Hand-over note, visit to a builder of packing lines for bakeries

They want a small white six-axis arm with a suction tool. It lifts single biscuits from one belt, turns them and sets them on another. They will also sell the arm from their catalogue to other line builders, so it must take other tools. They expect 1,500 a year. It is a middle-priced product: cost matters, but a stopped line costs them more.

What they need:
- Payload 5 kg at the flange, tool included, with its mass centre up to 100 mm from the flange's middle.
- Reach 706 mm from the upright axis to the wrist centre. It must turn at least 150 degrees each way.
- A swing of 100 degrees between belts, fully loaded and stretched out, in 1 s.
- Return to a taught place within 0.05 mm.
- The forearm works between frame posts that are 150 mm apart.
- At most 33 kg with the tool. It is set down by a hoist.
- Their pedestals have four M10 threads on a 160 mm square. Tools fit ISO 9409-1-31.5-4-M5.
- Their cabinet gives 200 V three-phase, about 1 kW, and holds the controller. The tool gets air at 5 bar and 24 V.
- One 6 mm air hose and two 5 mm cables run to the tool. Their fitters change these with the tool, and won't open the arm for it.
- Other buyers want ten signal wires and two air lines at the elbow.
- Biscuits are 60 to 80 mm across and weigh up to 50 g.
- Flour dust and crumbs, 0 to 40 °C. It is wiped down daily and never hosed.
- If power fails, no joint may drop. If the control fails, the three main joints must still stop at the end of their range.

**Design reasoning**

**What the load asks of each joint**

The worst hold is the arm stretched out level, with 5 kg centred 100 mm beyond the flange. Link masses are estimates until parts are weighed.

| Joint | Holds, N m | Drive gives steadily, N m |
|---|---|---|
| J2 | 49 N x 0.798 m = 39, plus about 46 for the links | 87 |
| J3 | 49 N x 0.488 m = 24, plus about 11 | 41 |
| J4, J5 | 49 N x 0.18 m = 9, plus under 1 | 18 and 15 |
| J6 | 49 N x 0.1 m = 5 | 10 |

For the swing, 100 degrees in 1 s needs 7 rad/s². With about 7.5 kg m², motor and reducer included, that is 52 N m at J1, which gives 63, and a top speed of 200 degrees/s out of 376.

**1. Two nearly equal links.** The shoulder stands 88 mm ahead of J1. The upper arm is 310 mm, and the forearm is 305 mm with a 40 mm offset: 88 + 310 + 308 = 706 mm. A split of 400 and 215 reaches as far. But folded down by the same 71 degrees, it brings the wrist centre only to 236 mm from J2, where equal links come to 141 mm. That lets it work on belts close to the pedestal.

**2. Reducers without backlash.** A good planetary gearbox has about 3 arc minutes of play: 786 mm x 0.00087 = 0.7 mm at the flange, far over 0.05 mm. So all six joints have strain wave units, whose crossed roller bearings also carry the links. Ratios are 80 or 100 to 1, and 50 to 1 at J6. The servomotors are 400, 400, 200, 150, 100 and 100 W, each with a 17-bit absolute encoder and a brake. The J2 brake holds 1.27 N m x 100 = 127 N m against 85.

**3. An upper arm that grips both joints from two sides.** A single cheek would be simpler, but J1's peak of 137 N m would then tilt one reducer bearing. A second bearing 136 mm away turns it into a pair of forces of 1.0 kN. The near bearings are also hollow, and give the wires a way through. A one-piece fork can't pass over the trunnions, so the arm is two castings that meet in mid-web with four M6 screws. The two near bearings locate the second half, so it has no dowels. The J3 motor lies across the web and drives its unit by belt.

**4. Wrist motors in the forearm.** Motors behind the elbow would need nested shafts through J4 and a bevel pair for each of J5 and J6. With both motors lying across the forearm, a belt outside each cheek reaches the wrist, and only J6 needs mitre gears. Their play is divided by 50. Over its covers the forearm is 2 x (41 + 20.5) = 123 mm wide. J5 also turns J6's input, which the controller must correct.

**5. Arm wires inside, tool lines outside.** The arm's harness rises through hollow units at J1 and J4, in acetal sleeves with bores of 24 and 14 mm. It needs free length to twist: 170 degrees in 238 mm at J1 and 190 in 270 mm at J4, both a little over 700 degrees per metre. At J3 it winds loosely round a drum. Encoder cables are screened, as they share the way with motor phases. Ten signal wires and two air lines end on the elbow.

The tool's hose and cables pass a stay on the turret, arch behind the elbow and run through a 20 mm square rail. The rail stands on the elbow, not the forearm, so the forearm rolls under it. A fitter renews these lines without opening a cover.

**6. Stops that are spent in a runaway.** At J1 a steel block meets a 12 mm stainless pin: 137 N m / 0.0685 m = 2.0 kN at peak torque. A runaway brings about ½ x 6.5 x 6.56² = 140 J with the load right at the flange, and some 160 J with it 100 mm out; the pin bends. J2 has cast lugs under urethane boots. At J3 a lug runs in a track between soft aluminium buffers and pushes with 96 / 0.043 = 2.2 kN. Hard stops would pass the blow to castings and reducers.

**7. One cup for one biscuit.** A 30 mm bellows cup at 0.6 bar suction pulls up to 707 mm² x 0.06 N/mm² = 42 N. A biscuit weighs 0.5 N, which leaves plenty for leaks. Valve, ejector and vacuum switch sit on the tool, so the tube from the cup's block to the ejector is only 135 mm long.

**8. Screws carry the torque, dowels only set the angle.** At J1, ten M5 of 9 kN at 28.5 mm radius and a friction of 0.09 carry 230 N m against 137. J3 carries 125 against 96, J4 80 against 43.

**How the pieces are made at 1,500 a year**

- Seven housings and links: A356, gravity die cast, with sand cores where a room is closed. Milling the turret from solid would start with a block of 250 x 200 x 185 mm, or 25 kg. Casting asks for 1.5 degrees of draft, walls around 5.5 mm and 1.5 mm of stock on seats. White paint, with seats masked.
- Covers and caps: PC-ABS, injection moulded, 2 to 2.5 mm thick. One shape serves both sides of the upper arm, another both sides of the forearm.
- Adapter, bearing caps and cartridges: 6061-T6, turned. Shafts: 42CrMo4, with ground seats.
- Motor plates: laser-cut. Four are aluminium, to lead heat into the castings; that of J3 is steel.
- Cable brackets: S355 sheet, powder coated because wires are tied over their edges.
- Bought: motors, reducers, belts, pulleys, mitre gears, bearings, seals, connectors, pneumatics.

**Assembly and service**

1. Fit the stop pin, J1 unit, belt and motor to the base, then screw on the turret.
2. Build the J2 drive on the bench and slide it in. Add the far arm half, the J3 drive and the elbow casing.
3. Close the arm with its near half. Fit the J4 drive and thread the main harness.
4. Screw on the forearm through the hole in its throat. Build the wrist in the fork and add its motors.
5. Close the covers. Add rail, stay and tool.

Motors shift on slots to tighten the belts. The wrist harness unplugs under the elbow cap. Two M8 threads on the elbow, plugged in service, take eyebolts for the hoist.

**Check against the brief**

- 5 kg: to be tested. On estimated masses J2 has only 2 N m left when stretched out. If the weighed links ask more than 48 N m, they must be lightened.
- Reach 706 mm: met. Turn: the joint gives 170 degrees each way; whether the outer lines follow through 150 is to be tested.
- Swing in 1 s: met by calculation, 52 of 63 N m.
- Return within 0.05 mm: to be tested.
- Between posts 150 mm apart: met, 123 mm, and under 145 mm with J4 rolled.
- Mass: met, about 29 of 33 kg with the tool, as estimated.
- Foot: met, four 12 mm holes on a 160 mm square. Flange: met, four M5 on a 31.5 mm circle. Hoist: met, 29 kg on two M8 eyebolts DIN 580, good for 95 kg each at 45 degrees.
- 200 V and 24 V: met, by the motors, valve and switch chosen.
- 1 kW: to be measured. The motors add up to 1,350 W, but don't all work at full power together. If a cycle draws more, the controller must slow it.
- Tool lines, signal wires and air lines: met.
- Biscuits: to be tested with air at 5 bar, as porous ones leak.
- Dust, wiping and 0 to 40 °C: to be tested. Covers are bedded on sealant, but the 2 mm gap under the turret lets crumbs in as far as the reducer's seal. If they pass it, the gap needs a lip ring, which isn't in the model yet.
- No dropping: met for an arm at rest, by the brakes: J2 as above, J3 with 0.64 x 80 x 40/36 = 57 N m against 35, J4 to J6 with over twice their load. How far one in full motion runs on after a power failure is to be tested. Stops: calculated only, and just for J1 and J3. For J2 the blow on lugs and boots must be worked out before release, and a crushable buffer added if they can't take it; a full-speed runaway is to be tested, and spent parts changed after it.
- Price: not costed.

Weak spots still open: the harness is a wearing part of unproven life. It needs a flexing test, for which the buyer must give the running hours. The outer lines are cut for this line's moves and don't allow the full joint ranges. With J4 rolled over, the tool can strike the rail, so the controller needs a limit there.

design.py (build123d, millimetres) builds the pieces and their assembly, and ends with product, the parts list, where each made piece names the folder of its shop programs. Its other words: bodies: what moves as one, the first standing still; joins: how the copies of a body hold; joints: a tree, each at 0 in the pose drawn; couples: gears, screws, belts and cables; cables: drawn only; order: each copy with the way it comes from, and how far; show: about six seconds of the product at work; stands: false if it is held, hung or bolted down; mounted: what a wall, door or bench holds; yearly: how many are made in a year; spec: the ratings, loads, sizes and flows of such a product; drives: what moves each axis; tools: tool points with their payload; unit: two parts of one bought reducer or screw; harnesses: wires and cables with their ends, holds and runs, cut to length; tolerances: datums, sizes and fits that matter, by piece. Part 1 of 5:

FILE: design.py
"""Six-axis handling arm, 5 kg, 706 mm reach, with its hose rail and a suction tool for biscuits."""
import math
from bisect import bisect
from collections import namedtuple
from functools import cache
from itertools import accumulate, groupby

from build123d import *


# The links lie on their side: X to the rear, Y up or along the link, Z to the near side. Base and tool stand in the product's axes.
X, Y, Z = Vector(1, 0, 0), Vector(0, 1, 0), Vector(0, 0, 1)

# ---- Axes and pose
SHOULDER_AHEAD, SHOULDER_HEIGHT = 88, 330
UPPER_ARM, ELBOW_OFFSET, FOREARM, WRIST_LENGTH = 310, 40, 305, 80
LEAN_BACK, ELBOW_DOWN = 16, 33
WRIST_DOWN = 90 + LEAN_BACK - ELBOW_DOWN  # the flange looks straight down
J1_TURN, J2_BACK, J2_FORWARD, J3_UP, J3_DOWN, J4_TURN, J5_BEND, J6_TURN = 170, 65, 150, 190, 71, 190, 125, 360

# ---- Shop sizes
WALL, STOCK, DRAFT, BLEND = 5.5, 1.5, 1.5, 4  # of the castings
SLOPE = math.tan(math.radians(DRAFT))
LEAD_IN, RUNNING, PILOT_PLAY, PILOT_DEPTH = 0.5, 0.05, 0.03, 2
SNUG, TIGHT, HUB_PRESS, SLIDE = 0.005, 0.01, 0.03, 0.02  # interference of the smallest bearings on their shafts, of the other seats, and of a hub; the play of a ring or hub that slides
PLATE, STRIP, SHEET, BEND_K = 4, 3, 1.5, 0.38  # brackets are bent at a radius of one thickness
PITCH = {3: 0.5, 4: 0.7, 5: 0.8, 6: 1, 8: 1.25, 10: 1.5, 12: 1.75}
CLEAR = {3: 3.4, 4: 4.5, 5: 5.5, 6: 6.6, 8: 9}
CAP_HEAD = {3: (5.5, 2.5), 4: (7, 3), 5: (8.5, 4), 6: (10, 5), 8: (13, 6)}  # ISO 4762: head, key
BUTTON_HEAD = {3: (5.7, 2), 4: (7.6, 2.5), 5: (9.5, 3)}  # ISO 7380
WASHER = {3: (7, 0.5), 5: (10, 1), 6: (11, 1.6)}  # hardened, captive on a cap screw: outside, thickness
DRILL_POINT = 140
NOTCH = 4  # width and depth of the zero notches

# ---- Servomotors with brake and absolute encoder
Motor = namedtuple("Motor", "watts side corner flange stator brake encoder cap pilot pcd screw shaft reach plate tail_sockets")
MOTOR_400 = Motor(400, 60, 78, 7, 60, 22, 22, 48, 50, 70, 5, 14, 30, 8, False)
MOTOR_200 = Motor(200, 60, 78, 7, 44, 22, 22, 48, 50, 70, 5, 14, 25, 5, True)
MOTOR_100 = Motor(100, 40, 53, 5, 46, 20, 18, 36, 30, 46, 4, 8, 17, 5, False)
MOTOR_150 = MOTOR_100._replace(watts=150, stator=58)
BOX_HEIGHT, POWER_SOCKET, SIGNAL_SOCKET = 7, (10.3, 7.3, 6.2), (10.4, 5.4, 4.7)  # Micro-Fit 2x3 and DF11 8
Key = namedtuple("Key", "width proud length screw")
KEYS = {14: Key(5, 2, 10, 4), 8: Key(3, 1.2, 8, 3)}  # DIN 6885 by shaft, with the set screw that bears on it
HUB_PIN, PINNED_HUB, SHIM = 2, 12, 0.3  # spring pins across the wrist's shafts, their hubs, and the shim that sets a mitre gear's mesh

# ---- Strain wave units, measured back from the output face
Unit = namedtuple("Unit", "size ratio out out_t body flange front flange_t length tail pcd holes screw out_pcd out_holes out_screw hollow")
Hollow = namedtuple("Hollow", "bore shaft end pcd length post_pcd post_screw post")
J1_GEAR = Unit(25, 80, 76, 17, 90, 115, 12, 9, 48.5, 90, 102, 12, 4, 57, 10, 5, Hollow(29, 35, 42, 35.5, 55.5, 77, 5, 22))
J2_GEAR = Unit(25, 100, 64, 17, 86, 107, 36, 10, 49, 70, 96, 10, 5, 42, 8, 8, None)
J3_GEAR = Unit(20, 80, 52, 14, 72, 93, 28, 10, 41, 56, 82, 8, 5, 32, 8, 6, None)
J4_GEAR = Unit(17, 80, 54, 16, 64, 84, 13, 7, 48.5, 64, 74, 12, 3, 40, 12, 3, Hollow(19, 24, 32, 25.5, 56.5, 55, 3, 18))
J5_GEAR = Unit(17, 80, 40, 14, 49.5, 62, 6.5, 20, 26.5, 62, 56, 10, 3, 30, 8, 4, None)
J6_GEAR = J5_GEAR._replace(ratio=50, out_holes=12, out_screw=3)
FLAT_UNITS = (J5_GEAR, J6_GEAR)
OUTPUT_PROUD, WRIST_GEAR_MOUTH, J1_SCREW_STEP, GREASE_HOLE = 3, 44, 28, 4
Hub = namedtuple("Hub", "top pin back")
J5_HUB, J6_HUB = Hub(14, 17, 22.5), Hub(15.5, 18, 23.5)  # of the flat units' wave generators; that of J6 runs 1.5 clear of its output
Dowel = namedtuple("Dowel", "d length proud radius angle")
DOWELS = {J1_GEAR: Dowel(6, 12, 4.5, 28.5, 180), J3_GEAR: Dowel(6, 12, 4, 21, 0), J4_GEAR: Dowel(4, 10, 4, 23, 0), J6_GEAR: Dowel(3, 8, 3, 15, 20)}  # in the outputs, or in the links on the hollow units
O_RINGS = {25: (74, 2), 20: (60, 2), 17: (46, 1.5)}  # bore, cord
J2_FACE_RING, CARTRIDGE_RING, SQUEEZED = (24, 1.5), (39, 1.5), 0.8

# ---- Ball bearings: bore, outside, width
B696, B698, B6804, B6810, B6902, SHOULDER_BEARING = (6, 15, 5), (8, 19, 6), (20, 32, 7), (50, 65, 7), (15, 28, 7), (100, 116, 8)
J2_SEAL, J3_SEAL, WRIST_SEAL = (14, 24, 6), (15, 21, 3), (6, 12, 4)  # lip seals
Spring = namedtuple("Spring", "inside outside free fitted newtons")
SPRINGS = {B696: Spring(11.5, 14.5, 5.2, 3.4, 50), B698: Spring(14.4, 18.4, 6.4, 4.3, 100)}  # wave springs behind the outer rings that slide; they take up 0.6 either way

# ---- Belts of 3 mm pitch: teeth of belt, input pulley and motor pulley; width
Belt = namedtuple("Belt", "teeth driven driver width")
J1_BELT, J3_BELT, J4_BELT, J5_BELT, J6_BELT = Belt(95, 54, 48, 9), Belt(173, 40, 36, 9), Belt(75, 40, 40, 6), Belt(121, 24, 24, 6), Belt(84, 24, 24, 6)
BELT_PITCH, BELT_BACK, BELT_LAND, BELT_TOOTH, PULLEY_RIM = 3, 0.8, 0.38, 1.15, 1.5


def pitch_radius(teeth):
    return teeth * BELT_PITCH / (2 * math.pi)


def centres(belt):
    """The distance of the two pulleys."""
    r1, r2 = pitch_radius(belt.driven), pitch_radius(belt.driver)
    free = belt.teeth * BELT_PITCH - math.pi * (r1 + r2)
    return (free + math.sqrt(free ** 2 - 8 * (r1 - r2) ** 2)) / 4


def oblong(x0, x1, y0, y1, r):
    """A rectangle as the circles (x, y, r) of its corners."""
    return ((x0 + r, y0 + r, r), (x1 - r, y0 + r, r), (x1 - r, y1 - r, r), (x0 + r, y1 - r, r))


# ---- Base, below its rim
FOOT, FOOT_T, FOOT_HOLES, FOOT_HOLE = 194, 14, 160, 12
BASE_TOP, BASE_R, BOX_TOP, BASE_REAR, DECK_UNDER = 193, 89, 182, 140, 166
BASE_BOX = oblong(20, 145.5, -62, 62, 8)
BASE_ROOM = ((0, 0, 83.5), (70, -73, -16.5), (127, -48.5, 8), (127, 48.5, 8), (70, 73, -16.5))
FOOT_SQUARE = oblong(-FOOT / 2, FOOT / 2, -FOOT / 2, FOOT / 2, 14)
FOOT_PLAN = (*FOOT_SQUARE[:2], (104, -77, -7), (139, -60, 10), (139, 60, 10), (104, 77, -7), *FOOT_SQUARE[2:])
BOTTOM_LEDGE, BOTTOM_RECESS, GASKET, GASKET_GAP, FOOT_DOWELS = 10, 4.8, 1, 0.8, (-86, 56)
PANEL, PANEL_WINDOW = oblong(-54.5, 54.5, 20.5, 175.5, 5), oblong(-43.5, 43.5, 30, 165.5, 7)
CONNECTOR_Z, CONNECTOR_BACK = 92, 6
POWER_Y, POWER_HOLES, POWER_CUT = -23.5, (32, 83), (35, 65)  # heavy-duty size 10 B; its hood is 57 wide over the levers
SIGNAL_Y, SIGNAL_HOLES, SIGNAL_CUT = 26.5, 27, 28.5  # MIL-DTL-26482, shell 18; its plug is 35 across
BOARD, BOARD_HOLES, BOARD_HOLES_UP, BOARD_Z, BOARD_POST = (80, 40, 1.6), (72, 20), 6, 143, 8
AIR_INLET, UNION_THREAD, UNION_BACK, UNION_HEAD = (30, 37), 8, 14, 6
CLAMP_AT, CLAMP_POST, CLAMP_BORE, CLAMP_BAND, CLAMP_REACH = (13, 62), 20, 11, (10, 0.6), 17  # the screen clamp; its band: width, thickness; from its screw to its bore
J1_FACE, J1_STOP_R, WELL_R = 197, 68.5, 79
J1_SEAT = J1_FACE - J1_GEAR.front - J1_GEAR.flange_t
STOP_FOOT, STOP_TOOTH, STOP_WIDTH, STOP_HOLES, STOP_FLANK = 8, 8, 16, 26, 3.3  # the tooth's flanks are radial, so many degrees off its middle
STOP_PLAN = tuple((J1_STOP_R, s * STOP_HOLES / 2, STOP_WIDTH / 2) for s in (-1, 1))
STOP_PIN, STOP_PIN_FREE, STOP_RELIEF = (12, 60), 22, (17, 28, 9)  # the room in which the pin bends: width, between its round ends, depth
STOP_PIN_FOOT = Vector(-J1_STOP_R, 0, BASE_TOP + 1 - STOP_PIN[1])

# ---- Turret
TURRET_BOTTOM, TURRET_FLOOR, SKIRT_R = 195, 205, 91
SKIRT_EDGE, SKIRT_PEAK = 226, (48, 257)
STOP_BOSS = 19  # its height over the underside
DRUM_R, HEAD_HALF = 64, 58
NECK = ((222, -86, 71, -58, 58, 2.5), (243, -90, 69, -57, 57, 2.8), (263, -97, 65, -56, 56, 3.1), (287, -110, 37, -54.5, 54.5, 3.5), (307, -118, 16, -53.5, 53.5, 3.8))
NECK_END = (7, "flat")
CAP_SEAT, CAP_FRONT, DECK_T, HATCH_HALF, HATCH_REAR, HATCH_TOP = 252, -24, 7, 36, 35, 298
TURRET_CAP_SCREWS = ((7.5, 51, 90), (7.5, -51, -90), (52, 26, 35), (52, -26, -35))  # x, y, the way its pocket opens
J2_FACE, ADAPTER_FLANGE, ADAPTER_LENGTH, ADAPTER_PILOT, BULKHEAD, TRUNNION_BORE = 80, 8, 16, 80, 14, 82
J2_BACK_FACE = J2_FACE - J2_GEAR.front - J2_GEAR.flange_t
J2_SEAT = J2_BACK_FACE - ADAPTER_FLANGE
J2_WIRE_ANGLE, J2_CABLE_WAY, TURRET_EARTH = -45, (37, 16), Vector(23, CAP_SEAT - 1, 41)  # the cable way is a flute in the trunnion's bore: off the axis, across
J2_OUTLET_ANGLE, J2_OUTLET_Z, J1_SCREW_SEAT = 198, 12, 13
LUG_AT, LUG = (-17.5, 280.5), ((-7.5, 0, 6.5), (0, -13, 6.5), (0, 13, 6.5))  # the stops of J2: the arm's lumps meet them from below, its rear edges from above
LUG_TOP, BOOT_WALL, PILLAR_REAR, PILLAR_TOP, PILLAR_IN = 76, 4, -9.5, 301, 43

# ---- Upper arm
CHEEK_IN, CHEEK_OUT, CHEEK_FLOOR, CHEEK_PARTING = 60, 90, 65.5, 64
JOURNAL_Z = CHEEK_IN + 1
ARM_END_R, ARM_WAIST, WAIST_R, SHOULDER_R, SHOULDER_OUT = 53, 50, 1500, 68, 83
ARM_SIDE = ((0, 0, ARM_END_R), (ARM_WAIST + WAIST_R, UPPER_ARM / 2, -WAIST_R), (0, UPPER_ARM, ARM_END_R), (-ARM_WAIST - WAIST_R, UPPER_ARM / 2, -WAIST_R))
DOG_AT, DOG_R = (72, 156), 11  # the lump that meets the stop of J2
WEB = ((-15, 92.5, 25), (30, 80.5, 13), (21, 123.5, 21), (-8, 128.5, 18), (-22, 128, 18))  # at the seam of the two halves
WEB_FLARE, WEB_FLOOR, WEB_BOLTS, WEB_WINDOW = 46, 10.5, (48, 45), 52
HOLLOW_R, HOLLOW_WALL, HOLLOW_SPAN = 66.5, 3.5, (80, 155)  # the web's hollow about the folded forearm's axis, and from where to where along it
ARM_PAD, ARM_PADS, SPINE_PAD = 78, ((-31, 63), (31, 63), (31, 152), (-31, 152)), (16, 215)
BELT_ROOM = oblong(-44, 44, 52, 258, 10)
ELBOW_HUB, SHOULDER_WAY, ARM_EARTH = 75, 91, Vector(-22, 222, ARM_PAD)
J3_STOP_R, J3_STOP_ANGLE, J3_LUG_FLANK, J3_STOP_GAP = 43, 150, 13, 0.7  # the lug's radial flanks lie so many degrees off its middle, the buffers so many past the range
J3_LUG = ((38.5, -8.5, 2), (46.3, -10.6, 2), (46.3, 10.6, 2), (38.5, 8.5, 2))  # as cast
TRACK_WIDTH, TRACK_DEPTH, BUFFER, BUFFER_SCREW = 15, 9, (13, 12, 8), 8  # the buffer's width, length and thickness
ARM_COVER_H, COVER_WALL, COVER_SEAT = 18, 2.5, 3
ARM_COVER_SCREWS = tuple((s * x, y, 90 - 90 * s) for x, y in ((47, 22), (45, 117), (45.5, 228), (47, 310)) for s in (1, -1))

# ---- Elbow casing
ELBOW_FRONT, ELBOW_SEAM, ELBOW_BARREL = -61, 48, 51
ELBOW_ROWS = ((-66, -14, 94, -54, 54, 2), (-58, -15, 94, -54, 54, 2), (-42, -29, 94, -54.5, 54.5, 2.4), (-22, -45, 95, -55, 55, 3), (5, -54, 96, -55.5, 55.5, 3.6),
              (34, -55, 96, -55.5, 55.5, 4), (48, -54.5, 92, -55, 55, 4), (66, -53, 79, -53.5, 53.5, 4), (84, -49, 57, -51, 51, 4), (101, -44, 39, -48, 48, 4))
ELBOW_END = (8, "flat")
BARREL_WALL = 7  # of the barrel under the trunnion
ELBOW_CAP_SCREWS = ((80, 37, 35), (80, -37, -35), (-43, 37, 145), (-43, -37, -145))
J3_FACE, J3_WALL, J3_SCREW_SEAT, CABLE_BORE, J4_FACE = 38, 6, 44, 45, -71
J4_SEAT = J4_FACE + J4_GEAR.front + J4_GEAR.flange_t
POSTS, POST_SEAT, POST_D = (-40, 19), 93, 16
AIR_OUTLET, USER_SOCKET, LIFTING_EYE, SIDE_SEATS, ELBOW_EARTH = (32, 17), (-12, 26), (11, 31), 88, Vector(ELBOW_SEAM, -20, 41)
SOCKET_SEAT = 20
EYE_SEAT = 32  # the eyebolt's ring of 36 turns clear of its wall

# ---- Forearm and wrist
FOREARM_ROOT, ROOT_WALL, FOREARM_SIDE, FORK_HALF = FOREARM + ELBOW_FRONT - 1, 7, 41, 33.5
ROOT_PAD, ROOT_PAD_TOP, ROOT_PAD_HALF = 13, 58, 6  # it carries the zero notch of J4
NOSE_R = 49
FOREARM_ROWS = ((-NOSE_R, -49, 49, -47, 47, 6), (15, -49.5, 49.5, -47, 47, 6), (120, -51.5, 51.5, -47.5, 47.5, 6), (175, -53, 53, -50, 50, 4.8), (205, -53.5, 53.5, -53, 53, 3),
                (234, -54, 54, -54, 54, 2), (249, -54, 54, -54, 54, 2))
FOREARM_ROOM = ((40, -45, 45, -35, 35, 5), (175, -48, 48, -35, 35, 5), (205, -48, 48, -36, 36, 3.4), (FOREARM_ROOT - ROOT_WALL, -48, 48, -46, 46, 2))
THROAT_FRONT, THROAT_WALL, THROAT_HOLE, J4_SCREW_SEAT = 61, 5, 50, 48  # cutter and driver reach the J4 output screws through this hole
THROAT = ((THROAT_FRONT + 6, 26.5, 6), (THROAT_FRONT + 6, -26.5, 6), (110, -70, 16), (280, -70, 16), (280, 70, 16), (110, 70, 16))  # what the wrist's swing leaves between the cheeks
SEAT_END = 207
SIDE_WINDOW, SIDE_SEAT = oblong(66.5, 194, -29, 29, 8), oblong(-80, SEAT_END, -56, 56, 36)
ROOT_ROOM = tuple((x, -45, 45, -45, 45, n) for x, n in ((SEAT_END + WALL, 2.5), (222, 2.2), (FOREARM_ROOT - ROOT_WALL, 2)))  # it keeps the wall behind the covers' seats even
FOREARM_COVER, FOREARM_COVER_H, THIN_WALL = ((-2, 0, 44), (177, -17, 29), (177, 17, 29)), 20.5, 2
COVER_SWING = ((-50, 76), (90, 64), (190, 64), (212, 61))  # x, and the radius about J4 that the covers keep within
NOSE_BOSS = 5.5  # the radius of the boss under the covers' front screws
FOREARM_COVER_SCREWS = ((-42.5, 0, 180), (55, 40.5, 90), (55, -40.5, -90), (116, 41, 90), (116, -41, -90), (201.5, 0, 0))
WRIST_PLATE_HOLES, FOREARM_TIE, FOREARM_EARTH = (28, 68), 179, Vector(174, 36, FOREARM_SIDE)
CAP_D, CAP_T, CAP_PCD, J5_FACE, J5_WALL = 74, 5, 68, 17.5, 4.5
J5_RECESS = J5_FACE + J5_GEAR.length - FOREARM_SIDE  # the unit stands so far out of its cheek, into its cap
J5_CAP_T = J5_RECESS + CAP_T
WRIST_R, WRIST_HALF, WRIST_NOSE_R, WRIST_NOSE = 38, 32, 31.5, 40.5
CROSS_SEAT, CROSS_PILOT, CROSS_FLANGE, CROSS_PCD, CARTRIDGE_T, CARTRIDGE_NOSE = 23, 39, 56, 49, 4, 20
MITRE_MODULE, MITRE_TEETH, MITRE_FACE, MITRE_BACK, MITRE_PIN = 0.8, 20, 3.5, 18.5, 14
WRIST_BELT_Z, WRIST_SHAFT, GREASE_WAYS = 54, 6, 30
FLANGE_T, FLANGE_PILOT, FLANGE_RECESS, FLANGE_PCD, FLANGE_PIN = 9, 40, 20, 31.5, 5  # ISO 9409-1-31.5-4-M5

# ---- Tie brackets
TIE_REACH, TIE_HEIGHT, LONG_TIE_HEIGHT, TIE_BAR_END, TIE_HOLES, TONGUE = 33, 50, 80, 12, 14, 8
J1_BUNDLE, J2_BUNDLE, J4_BUNDLE = 6.5, 6.5, 3.5  # from the middle of the bundle to its bracket
J2_TIE_R, SPINE_TIES, BRANCH_TIE = 22, (166, 204), 18
DRUM_D, DRUM_BORE, DRUM_SPIGOT, DRUM_HEIGHT, DRUM_NOTCH, DRUM_TIE = 24, 12, 8, 34, (115, 14), (200, 15)  # the cable drum of J3; its notch: angle, width; its tie: angle, height
DRUM_NOTCH_R, DRUM_NOTCH_FAN, DRUM_NOTCH_TOP = 16, 65, 16  # the notch's middle off the axis, the degrees by which it opens toward the tie, its end over the trunnion
DRUM_DOWEL, DRUM_DOWEL_UNDER = Dowel(3, 8, 2, CABLE_BORE / 2 + 0.04, DRUM_NOTCH[0] + 180), 3  # it stands out of the drum's spigot, so far under the collar

# ---- Hose rail
RAIL, RAIL_WALL, RAIL_FRONT, RAIL_REAR, RAIL_UNDER, RAIL_TIES = 20, 2, -257, 31, 132, (-249, -218, -92, -25)
GUIDE_LENGTH, GUIDE_BORE, GUIDE_PIN, GUIDE_PIN_LENGTH = 30, 13.5, 3.5, 3
STAY_FACE, STAY_Y, STAY_EYE, STAY_HOLES, STAY_SCREW_Y, EYE = 89.5, 196, 165, 14, 212, 20

# ---- Tool, from the middle of the flange
TOOL_FRONT = -148
ADAPTER_T, TOOL_T, TOOL_PLAN, TOOL_EYE = 10, 8, oblong(TOOL_FRONT, 62, -30, 30, 8), (-95, -12)
TOOL_UNDER, HANGER_Y, HANGER_SCREWS = -ADAPTER_T - TOOL_T, 18, (-135, -60, 28)
SWITCH_AT, SWITCH = (10, -52), (35, 50, 24)  # middle (x, z); width, height, depth
EJECTOR_AT, EJECTOR = (-108, -84), (72, 30, 18)
VALVES_AT, VALVES = (-63, -142), (62, 46, 28)
BLOCK_AT, BLOCK = (-123, -144), (50, 48, 30)
STEM_LENGTH, STEM_D, CUP_H, CUP_D = 54, 16, 23, 30

# ---- Where the links stand
SIDE = Location(Plane.XZ)
SHOULDER = Vector(-SHOULDER_AHEAD, SHOULDER_HEIGHT)
ARM = SIDE * Pos(SHOULDER) * Rot(0, 0, -LEAN_BACK)
ELBOW = ARM * Pos(0, UPPER_ARM) * Rot(0, 0, ELBOW_DOWN)
FORE = ELBOW * Pos(-FOREARM, ELBOW_OFFSET)
WRIST = FORE * Rot(0, 0, WRIST_DOWN)
TOOL = Pos((WRIST * Pos(-WRIST_LENGTH, 0)).position)


# ---- Lofted skins
def section(x, y0, y1, z0, z1, n, mid, slope, side):
    """The outline across X at x: y0 to y1 wide at height mid, z0 to z1 high. n: 2 an ellipse, 3 full, 6 nearly square; (above, below) if they differ. Both halves lean in from mid by slope, the draft."""
    y, half, edges = (y0 + y1) / 2, (y1 - y0) / 2, []
    for high, power in zip((z1 - mid, z0 - mid), n if isinstance(n, tuple) else (n, n)):
        if abs(high) < 1e-6:
            edges.append(Edge.make_line((x, y1, mid), (x, y0, mid)))
            continue
        lean = min(slope * abs(high), 0.6 * half)
        turns = [k * math.pi / 400 for k in range(401)]
        rise = [abs(math.sin(t)) ** (2 / power) if 0 < k < 400 else 0 for k, t in enumerate(turns)]
        fine = [Vector(x, y + (half - lean * r) * math.copysign(abs(math.cos(t)) ** (2 / power), math.cos(t)), mid + high * r) for t, r in zip(turns, rise)]
        run = [0, *accumulate((b - a).length for a, b in zip(fine, fine[1:]))]
        spots = [(bisect(run, s := run[-1] * k / 12) - 1, s) for k in range(1, 12)]
        points = [fine[0], *(fine[i] + (fine[i + 1] - fine[i]) * ((s - run[i]) / (run[i + 1] - run[i])) for i, s in spots), fine[-1]]
        ways = [Vector(0, -lean, way * high).normalized() * (run[-1] / 12) for way in (1, -1)]
        edges.append(Edge.make_spline(points, ways, parameters=list(range(13)), scale=False))
    return Wire([edges[side < 0], Edge.make_line((x, y0, mid), (x, y1, mid))] if side else edges)


def rounded(s, depth, how):
    """Rows that close the end s over depth: a "dome", a barrel about "y" or "z" (which narrows at its tip, for draft), or "flat" with an edge of that radius."""
    x, y0, y1, z0, z1, n, mid = s
    y, out = (y0 + y1) / 2, []
    for f in (0.12, 0.2, 0.3, 0.4, 0.5, 0.6, 0.7, 0.8, 0.87, 0.93, 0.97, 0.99, 1):
        fy, fz = {"dome": (f, f), "y": (1, f), "z": (f, 1 - (1 - f) ** 4 * 1.3), "flat": (1, 1)}[how]
        edge = abs(depth) * (1 - f) * (how == "flat")
        out.append((x + depth * (1 - math.sqrt(1 - f * f)), y + (y0 - y) * fy + edge, y + (y1 - y) * fy - edge, mid + (z0 - mid) * fz + edge, mid + (z1 - mid) * fz - edge, n, mid))
    return out


def even(rows):
    """Rows at even steps, on curves that pass through the given ones and never overshoot them: a loft through uneven sections bulges."""
    flat = [(*r[:5], *(r[5] if isinstance(r[5], tuple) else (r[5], r[5])), r[6]) for r in rows]
    steps = [math.hypot(b[0] - a[0], max(abs(v - u) for u, v in zip(a[1:5], b[1:5]))) for a, b in zip(flat, flat[1:])]
    rates = [[(v - u) / h for u, v in zip(a, b)] for a, b, h in zip(flat, flat[1:], steps)]
    slopes = [rates[0], *([2 * p * q / (p + q) if p * q > 0 else 0 for p, q in zip(a, b)] for a, b in zip(rates, rates[1:])), rates[-1]]
    out, count = [], min(max(round(sum(steps) / 15), 20), 40)
    for i in range(count):
        s, k = i * sum(steps) / (count - 1), 0
        while k < len(steps) - 1 and s > steps[k]:
            s, k = s - steps[k], k + 1
        t, h = s / steps[k], steps[k]
        r = [(1 + 2 * t) * (1 - t) ** 2 * a + t * (1 - t) ** 2 * h * p + t * t * (3 - 2 * t) * b + t * t * (t - 1) * h * q for a, b, p, q in zip(flat[k], flat[k + 1], slopes[k], slopes[k + 1])]
        out.append((*r[:5], (r[5], r[6]), r[7]))
    return out


def laid(rows, wall, start, end, past):
    rows = [(*r[:5], r[5] if len(r) > 5 else 2.5, r[6] if len(r) > 6 else (r[3] + r[4]) / 2) for r in rows]
    if wall:
        slope = lambda k, i: (rows[min(k + 1, len(rows) - 1)][i] - rows[max(k - 1, 0)][i]) / (rows[min(k + 1, len(rows) - 1)][0] - rows[max(k - 1, 0)][0])
        rows = [(r[0], *(r[i] + wall * math.hypot(1, slope(k, i)) * (1 if i % 2 else -1) for i in range(1, 5)), *r[5:]) for k, r in enumerate(rows)]
    for way, how in ((1, start), (-1, end)):
        first, rest = (rows[0], rows[1:]) if way > 0 else (rows[-1], rows[-2::-1])
        tip = (first[0] + way * (wall if how else -past * bool(wall)), *first[1:])
        ends = rounded(tip, way * max(how[0] - wall, 1), how[1]) if how else [tip]
        if how and how[1] == "flat":  # the flanks keep their slope into the edge
            ends = [(r[0], *(r[i] + (rest[0][i] - first[i]) * (r[0] - first[0]) / (rest[0][0] - first[0]) for i in range(1, 5)), *r[5:]) for r in ends]
        rows = (ends + rest)[::way]
    return even(rows)


def body(rows, wall=0.0, start=None, end=None, side=0, past=1.0, draft=1.5, at=Plane.XY):
    """A smooth solid along X through rows (x, y0, y1, z0, z1, n, mid); n and mid may be left off; mid = z0 (a flat bottom) is for solid bodies with square or dome ends only.
    start, end: (depth, "dome", "y", "z" or "flat") closes that end inside the first or last x, round or with an edge radius, and the next row lies further in than depth; None cuts it square and leaves it open.
    With wall: the room inside, which runs past an open end. side: 1 or -1 gives only what lies above or below mid; a room then reaches 1 past it, so that a half shell is the one less the other. at: where X, Y and Z lie."""
    rows = [(*r[:6], r[6] - side * bool(wall)) for r in laid(rows, wall, start, end, past)]
    near = [(rows[max(k - 1, 0)], rows[min(k + 1, len(rows) - 1)]) for k in range(len(rows))]
    steep = [min(math.hypot(1, max(abs(b[1] - a[1]), abs(b[2] - a[2])) / (b[0] - a[0])), 4) for a, b in near]
    return Solid.make_loft([at * section(*r, math.tan(math.radians(draft)) * s, side) for r, s in zip(rows, steep)])


# ---- Outlines, slabs and turned shapes
def across(way):
    """The two axes that lie square to a way."""
    return (Y, Z) if abs(way.X) > 0.5 else (Z, X) if abs(way.Y) > 0.5 else (X, Y)


def stand(point, way, x_dir=None):
    """A place at the point, with its z along the way."""
    return Location(Plane(Vector(point), x_dir=x_dir or across(way)[0], z_dir=way))


def polar(radius, angle, z=0):
    return Vector(radius * math.cos(math.radians(angle)), radius * math.sin(math.radians(angle)), z)


def ring(centre, way, pcd, count, start=0.0):
    """The points of a bolt circle."""
    u, v = across(way)
    return [Vector(centre) + u * p.X + v * p.Y for p in (polar(pcd / 2, start + 360 * k / count) for k in range(count))]


def grid(centre, way, a, b):
    """The four corners of a rectangle of holes."""
    u, v = across(way)
    return [Vector(centre) + u * (i * a / 2) + v * (j * b / 2) for i in (-1, 1) for j in (-1, 1)]


def spot(frame, *point):
    """A point of a frame, seen from outside it."""
    return (frame * Pos(*point)).position


def heading(frame, way):
    return spot(frame, way) - frame.position


def outline(corners, inset=0.0, z=0.0):
    """The face inside a band laid anticlockwise round circles (x, y, r); a negative r is a hollow."""
    circles, lines = [(Vector(x, y, z), r - inset) for x, y, r in corners], []
    if len(circles) == 1:
        return Face(Wire.make_circle(circles[0][1], Plane(circles[0][0])))
    for (a, ra), (b, rb) in zip(circles, circles[1:] + circles[:1]):
        out = polar(1, math.degrees(math.atan2((b - a).Y, (b - a).X) - math.acos((ra - rb) / (b - a).length)))
        lines.append(Edge.make_line(a + out * ra, b + out * rb))
    return Face(Wire([e for a, b in zip(lines, lines[1:] + lines[:1]) for e in (a, Edge.make_tangent_arc(a @ 1, a % 1, b @ 0))]))


def slab(corners, *levels):
    """A solid through an outline at levels (z, inset), with straight flanks."""
    return Solid.make_loft([outline(corners, inset, z).outer_wire() for z, inset in levels], ruled=True)


def drafted(corners, start, end, inset=0.0, edge=0.0):
    """A prism that narrows by the draft from z = start to end, where its edge is rounded."""
    with BuildPart() as prism:
        add(slab(corners, (start, inset), (end, inset + SLOPE * abs(end - start))))
        if edge:
            fillet(prism.faces().sort_by(Axis.Z)[-1 if end > start else 0].edges(), edge)
    return prism.part


def prism(corners, way, start, end, inset=0.0):
    """A straight prism along the axis of the way, between two places on that axis."""
    u, v = across(way)
    return stand((0, 0, 0), u.cross(v)) * Solid.extrude(outline(corners, inset, start), Z * (end - start))


def rod(point, way, d, length):
    return Solid.make_cylinder(d / 2, length, Plane(stand(point, way)))


def broken(profile):
    """A profile's points (r, z), each corner (r, z, c) chamfered by c."""
    points = []
    for before, (r, z, *c), after in zip(profile[-1:] + profile[:-1], profile, profile[1:] + profile[:1]):
        steps = [Vector(p[0] - r, p[1] - z).normalized() * c[0] for p in (before, after)] if c else [Vector()]
        points += [(r + s.X, z + s.Y) for s in steps]
    return [p for p, q in zip(points, points[1:] + points[:1]) if math.dist(p, q) > 1e-6]


def turned(profile):
    """A profile (r, z) revolved about z."""
    with BuildPart() as piece:
        with BuildSketch(Plane.XZ) as half:
            with BuildLine():
                Polyline(broken(list(profile)), close=True)
            make_face()
        revolve(half.sketch, Axis.Z)
    return piece.part


def barrel(radius, low, high, edge):
    """A drum along z that is drafted both ways from z = 0, with rounded rims."""
    with BuildPart() as drum:
        add(turned([(0, low), (radius + SLOPE * low, low), (radius, 0), (radius - SLOPE * high, high), (0, high)]))
        rims = drum.edges().filter_by(GeomType.CIRCLE).sort_by(Axis.Z)
        fillet([rims[0], rims[-1]], edge)
    return drum.part


def past_end(point, way, half):
    """What lies beyond a cast end face: stock at its rim, rising by the draft to the parting at z = 0."""
    ridge, side, far = Vector(point) + way * (STOCK + SLOPE * half), way.cross(Z) * 200, 150
    eaves = [ridge - way * (SLOPE * far) + Z * z for z in (far, -far)]
    return Solid.extrude(Face(Wire.make_polygon([p - side for p in (ridge, eaves[0], eaves[0] + way * far, eaves[1] + way * far, eaves[1])])), side * 2)


# ---- Machined features. Each is cut from its spots against its way, which points to the tool.
Cut = namedtuple("Cut", "kind name way spots d depth more")


def faced(name, way, point):
    """All that stands beyond the point is milled off."""
    return Cut("face", name, way, [Vector(point)], 0, 0, {})


def pocket(name, way, floor, corners, depth, inset=0.0, band=None, stock=None):
    """A pocket with its floor at that point; band: only so much of its rim has metal in it; stock: only so much stands on its floor."""
    return Cut("pocket", name, way, [Vector(floor)], 0, depth, dict(corners=corners, inset=inset, band=band, stock=stock))


def bore(name, way, mouth, d, depth, cast=0.0, fit=False, island=0.0):
    """A round recess, opened from the size that is there, or round an island that stays; a fit is finished to H7 and has a lead-in."""
    return Cut("bore", name, way, [Vector(mouth)], d, depth, dict(cast=cast, fit=fit, island=island))


def journal(name, way, end, d, length, clear, fit=False):
    """A round spigot, with the metal round it taken off out to the diameter clear."""
    return Cut("journal", name, way, [Vector(end)], d, length, dict(clear=clear, fit=fit))


def drilled(name, way, spots, d, depth):
    return Cut("drill", name, way, [Vector(p) for p in spots], d, depth, {})


def sunk(name, way, floors, d, height):
    """Flat-bottomed counterbores and spot faces, given by their floors."""
    return Cut("sink", name, way, [Vector(p) + way * height for p in floors], d, height, {})


def tapped(name, way, spots, d, depth):
    return Cut("tap", name, way, [Vector(p) for p in spots], d, depth, dict(drill=round(d - PITCH[d], 1), deep=depth + 2.5 * PITCH[d]))


def reamed(name, way, spots, d, depth):
    return Cut("ream", name, way, [Vector(p) for p in spots], d, depth, dict(drill=round(d) - 0.2, deep=depth + 1.5))


def slot(name, way, points, width, depth):
    """A round-ended slot: straight between two points, or an arc through three."""
    return Cut("slot", name, way, [Vector(p) for p in points], width, depth, {})


def ring_seat(way, mouth, size, cast=0.0):
    """The recess of an O-ring that lies against its wall."""
    return bore("seat of the O-ring", way, mouth, size[0] + 2 * size[1] + (0.8 if cast else 0), SQUEEZED * size[1], cast)


def zero_notch(axis, way, centre, out, radius, depth=NOTCH):
    """Each link has one at its joint; a stepped key that lies in both sets the axis to its home."""
    return slot(f"zero notch of {axis}", way, [Vector(centre) + out * (radius + k * NOTCH) for k in (0, 2)], NOTCH, depth)


def point_length(d):
    return d / 2 / math.tan(math.radians(DRILL_POINT / 2))


def removed(cut):
    """The solids that a feature takes away."""
    r, depth, more, first = cut.d / 2, cut.depth, cut.more, cut.spots[0]
    if cut.kind == "face":
        return [rod(first, cut.way, 1000, 10)]
    if cut.kind == "pocket":
        level = sum(first)
        return [prism(more["corners"], cut.way, level, level + depth * sum(cut.way), more["inset"])]
    if cut.kind == "slot":
        plane = Plane(stand(first, cut.way))
        points = [plane.to_local_coords(p) for p in cut.spots]
        with BuildPart() as groove:
            with BuildSketch(plane):
                if len(points) == 3:
                    SlotArc(Edge.make_three_point_arc(*points), cut.d)
                else:
                    add(outline([(p.X, p.Y, r) for p in points]))
            extrude(amount=depth, dir=-cut.way)
        return [groove.part]
    lead = LEAD_IN * more.get("fit", False)
    if cut.kind == "journal":
        profile = [(r - lead, 0), (r, -lead), (r, -depth), (more["clear"] / 2, -depth), (more["clear"] / 2, 0)]
    elif cut.kind in ("bore", "sink"):
        island = more.get("island", 0) / 2
        profile = [(island, 0), (r + lead, 0), (r, -lead), (r, -depth), (island, -depth)]
    else:
        drill, deep = more.get("drill", cut.d), more.get("deep", depth)
        profile = [(0, 0), (r, 0), (r, -depth), (drill / 2, -depth), (drill / 2, -deep), (0, -deep - point_length(drill))]
    tool = turned(profile)
    return [stand(p, cut.way) * tool for p in cut.spots]


def machined(blank, cuts):
    """A blank with its features cut, side by side."""
    with BuildPart() as piece:
        add(blank)
        for _, side in groupby(cuts, lambda cut: cut.way):
            add([solid for cut in side for solid in removed(cut)], mode=Mode.SUBTRACT)
    return piece.part


def flange_holes(gear, centre, way):
    return ring(centre, way, gear.pcd, gear.holes, 0 if gear.holes % 4 else 180 / gear.holes)


def output_holes(gear, centre, way):
    """J1 has none under the shoulder, where no tool reaches; J6 has six of its twelve, clear of the tool's screws and pin."""
    if gear == J1_GEAR:
        return [spot(stand(centre, way, X), polar(gear.out_pcd / 2, J1_SCREW_STEP * (k - (gear.out_holes - 1) / 2))) for k in range(gear.out_holes)]
    holes = ring(centre, way, gear.out_pcd, gear.out_holes, 180 / gear.out_holes)
    return [holes[k] for k in (2, 3, 5, 6, 8, 9)] if gear == J6_GEAR else holes


def dowel_slot(gear, centre, way):
    """The pilot centres a link on its output, so the dowel that clocks it lies in a radial slot: the link's, or that of a hollow unit's output."""
    pin, face = DOWELS[gear], stand(centre, way if gear.hollow else -way, X)
    return slot("radial slot for the dowel", way, [spot(face, polar(pin.radius + s, pin.angle)) for s in (-0.5, 0.5)], pin.d + SLIDE, pin.proud + 0.5)


def dowel_seat(gear, centre, way, wall, x_dir=X):
    """No anvil reaches behind a hollow unit's output, so its dowel is pressed into the link. The drill goes on through the wall, and lets the air out."""
    pin = DOWELS[gear]
    seat = reamed("seat of the dowel", way, [spot(stand(centre, -way, x_dir), polar(pin.radius, pin.angle))], pin.d - TIGHT, pin.length - pin.proud)
    return seat._replace(more=seat.more | dict(deep=wall + STOCK + 0.5))


def post_holes(gear, z=0.0):
    """Four of six places on a hollow unit's back: the belt passes between them."""
    return [polar(gear.hollow.post_pcd / 2, angle, z) for angle in (60, 120, 240, 300)]


# ---- Where the drives stand. A unit's z is its output's way; a belt's x runs to its motor, whose shaft points along z.
J1_UNIT = Pos(0, 0, J1_FACE)
J2_UNIT = SIDE * stand(SHOULDER - Z * J2_FACE, -Z)
J3_UNIT = ARM * Pos(0, UPPER_ARM, -J3_FACE)
J4_UNIT = ELBOW * stand((J4_FACE, ELBOW_OFFSET, 0), -X, -Y)
J5_UNIT = FORE * Pos(0, 0, -J5_FACE)
J6_UNIT = WRIST * stand((FLANGE_T - WRIST_LENGTH, 0, 0), -X)
J2_MOTOR = SIDE * stand(SHOULDER - Z * (J2_BACK_FACE - ADAPTER_LENGTH), -Z, polar(1, J2_WIRE_ANGLE))
Drive = namedtuple("Drive", "belt driven driver plate motor rotor")


def belt_drive(frame, belt, face, box_angle):
    """The places of a belt's pieces, the pulleys turned so that their grooves take its teeth; the motor's face lies so far behind the belt."""
    r1, r2, span = pitch_radius(belt.driven), pitch_radius(belt.driver), centres(belt)
    lean = math.asin((r1 - r2) / span)
    first = math.degrees(math.pi / 2 - lean + BELT_PITCH / 2 / r1) % (360 / belt.driven)
    second = math.degrees(math.pi / 2 - lean + (span * math.cos(lean) - BELT_PITCH / 2) / r2) % (360 / belt.driver) + 180
    motor = frame * Pos(span, 0, -face)
    return Drive(frame, frame * Rot(0, 0, first), frame * Pos(span, 0) * Rot(0, 0, second), frame * Pos(0, 0, -face), motor * Rot(0, 0, box_angle), motor * Rot(0, 0, second))


def hollow_drive(unit, gear, belt, motor):
    back = gear.hollow.length - PILOT_DEPTH + belt.width / 2 + PULLEY_RIM
    return belt_drive(unit * Pos(0, 0, -back), belt, gear.length + gear.hollow.post + motor.plate - back, 180)


J3_BELT_Z = CHEEK_OUT + 1 + J3_BELT.width / 2 + PULLEY_RIM
J3_MOTOR_Y = UPPER_ARM - centres(J3_BELT)
J1_DRIVE, J4_DRIVE = hollow_drive(J1_UNIT, J1_GEAR, J1_BELT, MOTOR_400), hollow_drive(J4_UNIT, J4_GEAR, J4_BELT, MOTOR_100)
J3_DRIVE = belt_drive(ARM * stand((0, UPPER_ARM, -J3_BELT_Z), -Z, -Y), J3_BELT, J3_BELT_Z - ARM_PAD, 0)
J5_DRIVE = belt_drive(FORE * stand((0, 0, -WRIST_BELT_Z), -Z), J5_BELT, WRIST_BELT_Z - FOREARM_SIDE, -90)
J6_DRIVE = belt_drive(FORE * Pos(0, 0, WRIST_BELT_Z), J6_BELT, WRIST_BELT_Z - FOREARM_SIDE, 90)

# A tie bracket's foot lies on z = 0 toward -y; its leg rises along z, with its outer face on y = 0.
TIE_FOOT = [Vector(s * TIE_HOLES / 2, -TIE_REACH) for s in (-1, 1)]
J1_LOWER_TIE, J4_REAR_TIE = (stand((-gap, 0, 0), -Z, Y) for gap in (J1_BUNDLE, J4_BUNDLE))  # on the motor plates
J1_UPPER_TIE = stand((J1_BUNDLE, CAP_SEAT, 0), Y, -Z)
J4_FRONT_TIE = stand((FOREARM_TIE, -J4_BUNDLE, FOREARM_SIDE + STRIP), -Z, -X)
TRUNNION_END = JOURNAL_Z + SHOULDER_BEARING[2]
J2_TIE = Pos(SHOULDER + Z * TRUNNION_END) * Rot(0, 0, J2_WIRE_ANGLE) * Pos(0, -J2_BUNDLE)
J2_TIE_FOOT = [polar((TRUNNION_BORE + SHOULDER_BEARING[0]) / 4, angle) + Y * J2_BUNDLE for angle in (-26, -37)]


# ---- Base
@cache
def base_skin():
    with BuildPart() as base:
        add(drafted([(0, 0, BASE_R)], FOOT_T - 4, BASE_TOP + STOCK), rotation=(0, 0, 180))
        add(drafted(BASE_BOX, FOOT_T - 4, BOX_TOP, edge=3))
        fillet(base.edges(Select.NEW).filter_by_position(Axis.Z, FOOT_T, BASE_TOP), 2 * BLEND)
        add(drafted(FOOT_PLAN, -STOCK, FOOT_T, edge=3))
        fillet(base.edges(Select.NEW), 3)
        with BuildPart(mode=Mode.SUBTRACT):  # the room, less the socket of the stop pin
            add(drafted(BASE_ROOM, -STOCK, DECK_UNDER, edge=3))
            add(drafted([(-J1_STOP_R, 0, STOP_PIN[0] + 1), (-BASE_R, 0, STOP_PIN[0] + 4)], DECK_UNDER + 1, STOP_PIN_FOOT.Z - WALL, edge=3), mode=Mode.SUBTRACT)
        add(drafted(oblong(92, 126, -47, 47, 6), DECK_UNDER - 1, BOX_TOP - WALL, edge=3), mode=Mode.SUBTRACT)
        add(drafted([(0, 0, WELL_R)], BASE_TOP + STOCK, J1_SEAT + STOCK, edge=3), mode=Mode.SUBTRACT)  # the well of the J1 unit
        add([slab([(p.X, p.Y, FOOT_HOLE)], (p.Z, 1), (FOOT_T, 0)) for p in FOOT_BOLTS], mode=Mode.SUBTRACT)  # seats of the floor bolts
    return base.part


@cache
def base_slide():
    """The seat of the connector plate, and the window in it."""
    rear = stand((0, 0, 0), X)
    with BuildPart() as slide:
        add(rear * drafted(oblong(-78, 78, 18, 198, 11), BASE_REAR + 40, BASE_REAR))
        add(rear * drafted(PANEL_WINDOW, BASE_REAR, BASE_REAR - 14))
    return slide.part


FOOT_BOLTS = grid((0, 0, FOOT_T - 1), Z, FOOT_HOLES, FOOT_HOLES)
BOTTOM_SCREWS = [polar(BASE_ROOM[0][2] + 4, a, BOTTOM_RECESS) for a in (70, 145, 215, 290)] + [Vector(120, s * 60.5, BOTTOM_RECESS) for s in (-1, 1)]
PANEL_SCREWS = [Vector(BASE_REAR, y, z) for y in (-49, 49) for z in (26, 98, 170)]
J1_FLANGE_SCREWS = flange_holes(J1_GEAR, Z * J1_SEAT, Z)
STOP_PIN_ROOT, STOP_SCREWS = STOP_PIN_FOOT + Z * (STOP_PIN[1] - STOP_PIN_FREE), [Vector(x, y) for x, y, _ in STOP_PLAN]

FOOT_CUTS = [
    faced("foot", -Z, (0, 0, 0)),
    pocket("recess of the bottom plate", -Z, Z * BOTTOM_RECESS, BASE_ROOM, BOTTOM_RECESS, -BOTTOM_LEDGE, BOTTOM_LEDGE + 1),
    tapped("bottom plate screws", -Z, BOTTOM_SCREWS, 4, 7),
    reamed("floor dowels", -Z, [(FOOT_DOWELS[0], s * FOOT_DOWELS[1]) for s in (-1, 1)], 6, FOOT_T + 1),
]
DECK_CUTS = [
    faced("rim", Z, Z * BASE_TOP),
    bore("seat of J1", Z, Z * (J1_SEAT + STOCK), J1_GEAR.flange + 3, STOCK),
    bore("pilot of J1", Z, Z * J1_SEAT, J1_GEAR.tail, J1_SEAT - DECK_UNDER + 1, fit=True),
    tapped("J1 flange screws", Z, J1_FLANGE_SCREWS, 4, 12),
    slot("room for the stop pin to bend", Z, [STOP_PIN_ROOT + Vector(0, s * STOP_RELIEF[1] / 2, STOP_RELIEF[2]) for s in (-1, 1)], STOP_RELIEF[0], STOP_RELIEF[2]),
    reamed("stop pin", Z, [STOP_PIN_ROOT], STOP_PIN[0], STOP_PIN[1] - STOP_PIN_FREE),
    drilled("vent of the stop pin", Z, [STOP_PIN_ROOT], 6, STOP_PIN[1] - STOP_PIN_FREE + WALL + 1),
    zero_notch("J1", Z, Z * BASE_TOP, -Y, BASE_R - 5),
]
BASE_HOLES = [drilled("floor bolts", -Z, [(p.X, p.Y) for p in FOOT_BOLTS], FOOT_HOLE, FOOT_T + 1), tapped("connector plate screws", X, PANEL_SCREWS, 4, 12)]


def make_base():
    return machined(base_skin() - base_slide(), FOOT_CUTS + DECK_CUTS + BASE_HOLES)


# ---- Turret
@cache
def neck(wall=0.0, end=NECK_END):
    """The skin that rises from the skirt to the shoulder; its hump behind the shoulder is the cap."""
    return body([(y, -rear, -front, *rest) for y, front, rear, *rest in NECK], wall, end=end, at=Plane((0, 0, 0), x_dir=Y, z_dir=Z))


def skirt(wall, floor):
    """The round foot of the turret, or the room in it."""
    radius, edge = SKIRT_R - wall, SKIRT_EDGE - wall / 2
    peak = (SKIRT_PEAK[0] - wall, SKIRT_PEAK[1] - wall / 2)
    with BuildPart() as cone:
        with BuildSketch() as half:
            Polygon((0, floor), (radius, floor), (radius, edge), peak, (0, peak[1]), align=None)
            fillet(half.vertices().sort_by_distance((radius, edge))[0], 10 - wall)
        revolve(axis=Axis.Y)
    return cone.part.rotate(Axis.Y, 90)


LUGS = [stand((*LUG_AT, side * HEAD_HALF), Z * side, X) for side in (1, -1)]


@cache
def turret_skin():
    with BuildPart() as turret:
        add(neck(end=None))
        add(skirt(0, TURRET_BOTTOM - 6))
        fillet(turret.edges(Select.NEW), BLEND)
        add(Pos(SHOULDER) * Rot(0, 0, 90) * barrel(DRUM_R, -HEAD_HALF - STOCK, HEAD_HALF, 2))
        add(drafted([(SHOULDER.X, SHOULDER.Y, SHOULDER_BEARING[0] / 2 + 2.5)], HEAD_HALF - 1, TRUNNION_END + STOCK))
        add([place * drafted(LUG, -8, LUG_TOP - HEAD_HALF, -8 * SLOPE) for place in LUGS])
        add(Pos(CAP_FRONT - 2.5, NECK[-1][0] - 3) * barrel(5.5, -54.5, 54.5, 1))  # lip in front of the cap, for draft
        add(drafted([(SHOULDER.X, SHOULDER.Y, J2_GEAR.flange / 2 - 0.5)], -HEAD_HALF - STOCK, -J2_SEAT - STOCK, edge=3), mode=Mode.SUBTRACT)
        add(past_end(Y * TURRET_BOTTOM, -Y, SKIRT_R), mode=Mode.SUBTRACT)
    return turret.part


@cache
def turret_core():
    """The room in the turret, with prints through the trunnion and in the place of the cap."""
    inner = BULKHEAD - J2_SEAT
    with BuildPart() as core:
        add(neck(WALL))
        add(skirt(WALL, TURRET_FLOOR))
        add(prism(oblong(-28, 28, J1_STOP_R - 13, SKIRT_R + 9, 8), Y, TURRET_BOTTOM, TURRET_BOTTOM + STOP_BOSS), mode=Mode.SUBTRACT)  # boss of the stop block
        inside, outside = ((J1_GEAR.out_pcd + s * (J1_SCREW_SEAT + 3)) / 2 for s in (-1, 1))
        add(stand(Y * TURRET_FLOOR, Y) * turned([(inside - 1, -1), (outside + 1, -1), (outside, STOCK), (inside, STOCK)]), mode=Mode.SUBTRACT)  # stock for the output screws' seats
        add(prism(oblong(-14, 14, STAY_FACE - 8, 100, 3), Y, TURRET_BOTTOM, CAP_SEAT), mode=Mode.SUBTRACT)
        add(prism(oblong(CAP_FRONT - WALL, 120, CAP_SEAT - DECK_T, 340, 4), Z, -80, 80), mode=Mode.SUBTRACT)
        add(rod(SHOULDER + Z * inner, -Z, 2 * DRUM_R - 4, 60), mode=Mode.SUBTRACT)
        room, end = DRUM_R - WALL - 1, HEAD_HALF - WALL
        add(Pos(SHOULDER) * Rot(0, 0, 90) * turned([
            (0, inner), (room, inner), (room, end, 3), (TRUNNION_BORE / 2, end), (TRUNNION_BORE / 2, TRUNNION_END + STOCK), (TRUNNION_BORE / 2 - 1.5, 95), (0, 95)]))
        add(prism(oblong(-HATCH_HALF, HATCH_HALF, CAP_FRONT - 16, HATCH_REAR, 9), Y, CAP_SEAT - DECK_T - 3, HATCH_TOP))
        add(slab(oblong(CAP_FRONT, 110, CAP_SEAT, 311, 0.4), (-64, 0), (64, 0)))
        add([prism(oblong(CAP_FRONT - 4, PILLAR_REAR, CAP_SEAT - DECK_T, PILLAR_TOP, 2), Z, side * PILLAR_IN, side * 80) for side in (1, -1)], mode=Mode.SUBTRACT)  # pillars of the lugs
    return core.part


@cache
def turret_casting():
    return turret_skin() - turret_core()


J1_OUTPUT_SCREWS = output_holes(J1_GEAR, Y * J1_FACE, Y)
J2_FLANGE_SCREWS = flange_holes(J2_GEAR, SHOULDER - Z * J2_SEAT, Z)
TURRET_CAP = stand(Y * CAP_SEAT, Y, X)
J2_NOTCH = polar(1, 195)
J1_DOG = stand(Y * (TURRET_BOTTOM + STOP_FOOT), -Y, X)
STAY_SCREWS = [Vector(STAY_FACE, STAY_SCREW_Y, s * STAY_HOLES / 2) for s in (-1, 1)]


def sleeve_cuts(gear, way, face, wall):
    """A link's pilot on a hollow unit's output, and the seat of the cable sleeve."""
    return [bore("pilot of the output", way, face + way * PILOT_DEPTH, gear.out, PILOT_DEPTH, fit=True),
            bore("room for the sleeve's collar", way, face, gear.hollow.shaft + 5, 2),
            bore("seat of the sleeve", way, face - way * 2, gear.hollow.bore - 2, wall - 1, fit=True)]


TURRET_CUTS = [
    faced("underside", -Y, Y * TURRET_BOTTOM),
    *sleeve_cuts(J1_GEAR, -Y, Y * J1_FACE, TURRET_FLOOR - J1_FACE),
    drilled("J1 output screws", -Y, J1_OUTPUT_SCREWS, CLEAR[J1_GEAR.out_screw], TURRET_FLOOR - J1_FACE + STOCK + 0.5),
    dowel_seat(J1_GEAR, Y * J1_FACE, -Y, TURRET_FLOOR - J1_FACE),
    slot("pocket of the stop block", -Y, [spot(J1_DOG, p + Z * STOP_FOOT) for p in STOP_SCREWS], STOP_WIDTH + 0.2, STOP_FOOT),
    tapped("stop block screws", -Y, [spot(J1_DOG, p) for p in STOP_SCREWS], 5, 13),
    zero_notch("J1", -Y, Y * TURRET_BOTTOM, Z, SKIRT_R - 1),
    bore("far end of the drum", -Z, SHOULDER - Z * (HEAD_HALF + STOCK), 2 * DRUM_R + 2, STOCK, J2_GEAR.flange - 4),
    bore("bell of J2", -Z, SHOULDER - Z * HEAD_HALF, J2_GEAR.flange + 2, HEAD_HALF - J2_SEAT, J2_GEAR.flange - 10),
    bore("seat of J2", -Z, SHOULDER - Z * (J2_SEAT + STOCK), J2_GEAR.flange, STOCK),
    bore("pilot of J2", -Z, SHOULDER - Z * J2_SEAT, ADAPTER_PILOT, BULKHEAD + 1, fit=True),
    tapped("J2 flange screws", -Z, J2_FLANGE_SCREWS, 5, BULKHEAD + 2),
    zero_notch("J2", -Z, SHOULDER - Z * HEAD_HALF, J2_NOTCH, DRUM_R - 2),
    bore("end of the trunnion", Z, SHOULDER + Z * (TRUNNION_END + STOCK), 112, STOCK, TRUNNION_BORE - 2),
    journal("trunnion", Z, SHOULDER + Z * TRUNNION_END, SHOULDER_BEARING[0] + TIGHT, SHOULDER_BEARING[2], 110, True),
    bore("cable way of J2", Z, SHOULDER + polar(J2_CABLE_WAY[0], J2_WIRE_ANGLE, TRUNNION_END), J2_CABLE_WAY[1], TRUNNION_END - HEAD_HALF + WALL + 4, fit=True),
    tapped("shoulder bracket screws", Z, [spot(J2_TIE, p) for p in J2_TIE_FOOT], 3, 8),
    sunk("seats of the J1 output screws", Y, [p + Y * (TURRET_FLOOR - J1_FACE) for p in J1_OUTPUT_SCREWS], J1_SCREW_SEAT, STOCK + 0.5),
    sunk("relief for the cap's gate", Y, [(71, CAP_SEAT - 0.5)], 12, 1),
    tapped("cap screws", Y, [spot(TURRET_CAP, x, y) for x, y, _ in TURRET_CAP_SCREWS], 4, 9),
    tapped("tie bracket screws", Y, [spot(J1_UPPER_TIE, p) for p in TIE_FOOT], 3, 8.5),
    sunk("seat of the earth lug", Y, [TURRET_EARTH], 12, 2),
    tapped("earth screw", Y, [TURRET_EARTH], 4, 8.5),
    faced("seat of the hose stay", X, X * STAY_FACE),
    tapped("hose stay screws", X, STAY_SCREWS, 4, 10),
]
TURRET_HOLES = [drilled("way to the grease outlet of J2", polar(1, J2_OUTLET_ANGLE), [SHOULDER + polar(DRUM_R, J2_OUTLET_ANGLE, ADAPTER_LENGTH - J2_BACK_FACE - J2_OUTLET_Z)], 7, 12)]


def make_turret():
    return machined(turret_casting(), TURRET_CUTS + TURRET_HOLES)


# ---- Stops. Each stands the drive's peak torque
# J1: the turret's block, keyed in a pocket so that its screws carry no shear, meets the base's ductile pin, and 140 J bend that by about 50 degrees.
# J3: the elbow's lug meets a soft aluminium buffer at each end of its track, and 29 J crush that by about 2 mm.
def stop_flank(side):
    """The middle of a tooth's flank, with z out of it."""
    along = polar(1, side * STOP_FLANK)
    return stand(along * J1_STOP_R + Z * (STOP_FOOT + STOP_TOOTH / 2), Z.cross(along) * side, along)


STOP_SINK, STOP_SHOULDER = 5, 21
STOP_CUTS = [*(slot("shoulder", Z, [spot(stop_flank(side), x, 0, STOP_SHOULDER / 2) + Z * (STOP_TOOTH / 2) for x in (-10, 10)], STOP_SHOULDER, STOP_TOOTH) for side in (1, -1)),
             sunk("heads of the screws", Z, [p + Z * (STOP_FOOT - STOP_SINK) for p in STOP_SCREWS], 9, STOP_SINK),
             drilled("screws", Z, [p + Z * (STOP_FOOT - STOP_SINK) for p in STOP_SCREWS], CLEAR[5], STOP_FOOT - STOP_SINK + 0.5)]


def make_stop_block():
    return plate(outline(STOP_PLAN), STOP_FOOT + STOP_TOOTH, STOP_CUTS)


BUFFER_CUTS = [tapped("buffer screw", Z, [(0, BUFFER_SCREW, BUFFER[2])], 3, BUFFER[2] + 1.5)]


def stop_buffer_flat():
    """The lug meets its face on y = 0."""
    x, length = BUFFER[0] / 2, BUFFER[1]
    return outline([(0.5 - x, 0.5, 0.5), (x - 0.5, 0.5, 0.5), (x - 2, length - 2, 2), (2 - x, length - 2, 2)])


def make_stop_buffer():
    return plate(stop_buffer_flat(), BUFFER[2], BUFFER_CUTS)


def stop_boot_shell():
    """The buffer over a lug of J2."""
    height = LUG_TOP - HEAD_HALF
    return Shell(drafted(LUG, 0, height + BOOT_WALL, -BOOT_WALL, 3), drafted(LUG, 0, height))


def make_stop_boot():
    return hollowed(stop_boot_shell())


# ---- Upper arm: two halves that meet in the middle of the web. side is 1 for the near one, -1 for the far one.
def web(side, start, end, wall=0.0):
    """The web flares from the seam to the cheek, so that the fork ends in a round throat."""
    sections = []
    for k in range(5):
        z = start + (end - start) * k / 4
        flare = WEB_FLARE * (z / CHEEK_IN) ** 2 * (0.85 if wall else 1)
        shifts = ((0, 0), (0, 0), (0, flare), (0.15 * flare, flare), (0, 0))
        sections.append(outline([(x + dx, y + dy, r) for (x, y, r), (dx, dy) in zip(WEB, shifts)], wall - SLOPE * z, side * z).outer_wire())
    return Solid.make_loft(sections)


def web_hollow(wall=0.0):
    """The forearm rolls in it while J3 is folded right down."""
    folded, (start, end) = Pos(0, UPPER_ARM) * Rot(0, 0, J3_DOWN) * Pos(-FOREARM, ELBOW_OFFSET), HOLLOW_SPAN
    return folded * rod(X * start, X, 2 * (HOLLOW_R + wall), end - start)


def cheek(corners, side, top, edge):
    """A slab that is drafted both ways from the parting."""
    with BuildPart() as plate:
        add(slab(corners, *((side * z, SLOPE * abs(z - CHEEK_PARTING)) for z in (CHEEK_IN, CHEEK_PARTING, top))))
        if edge:
            fillet(plate.faces().sort_by(Axis.Z)[-1 if side > 0 else 0].edges(), edge)
    return plate.part
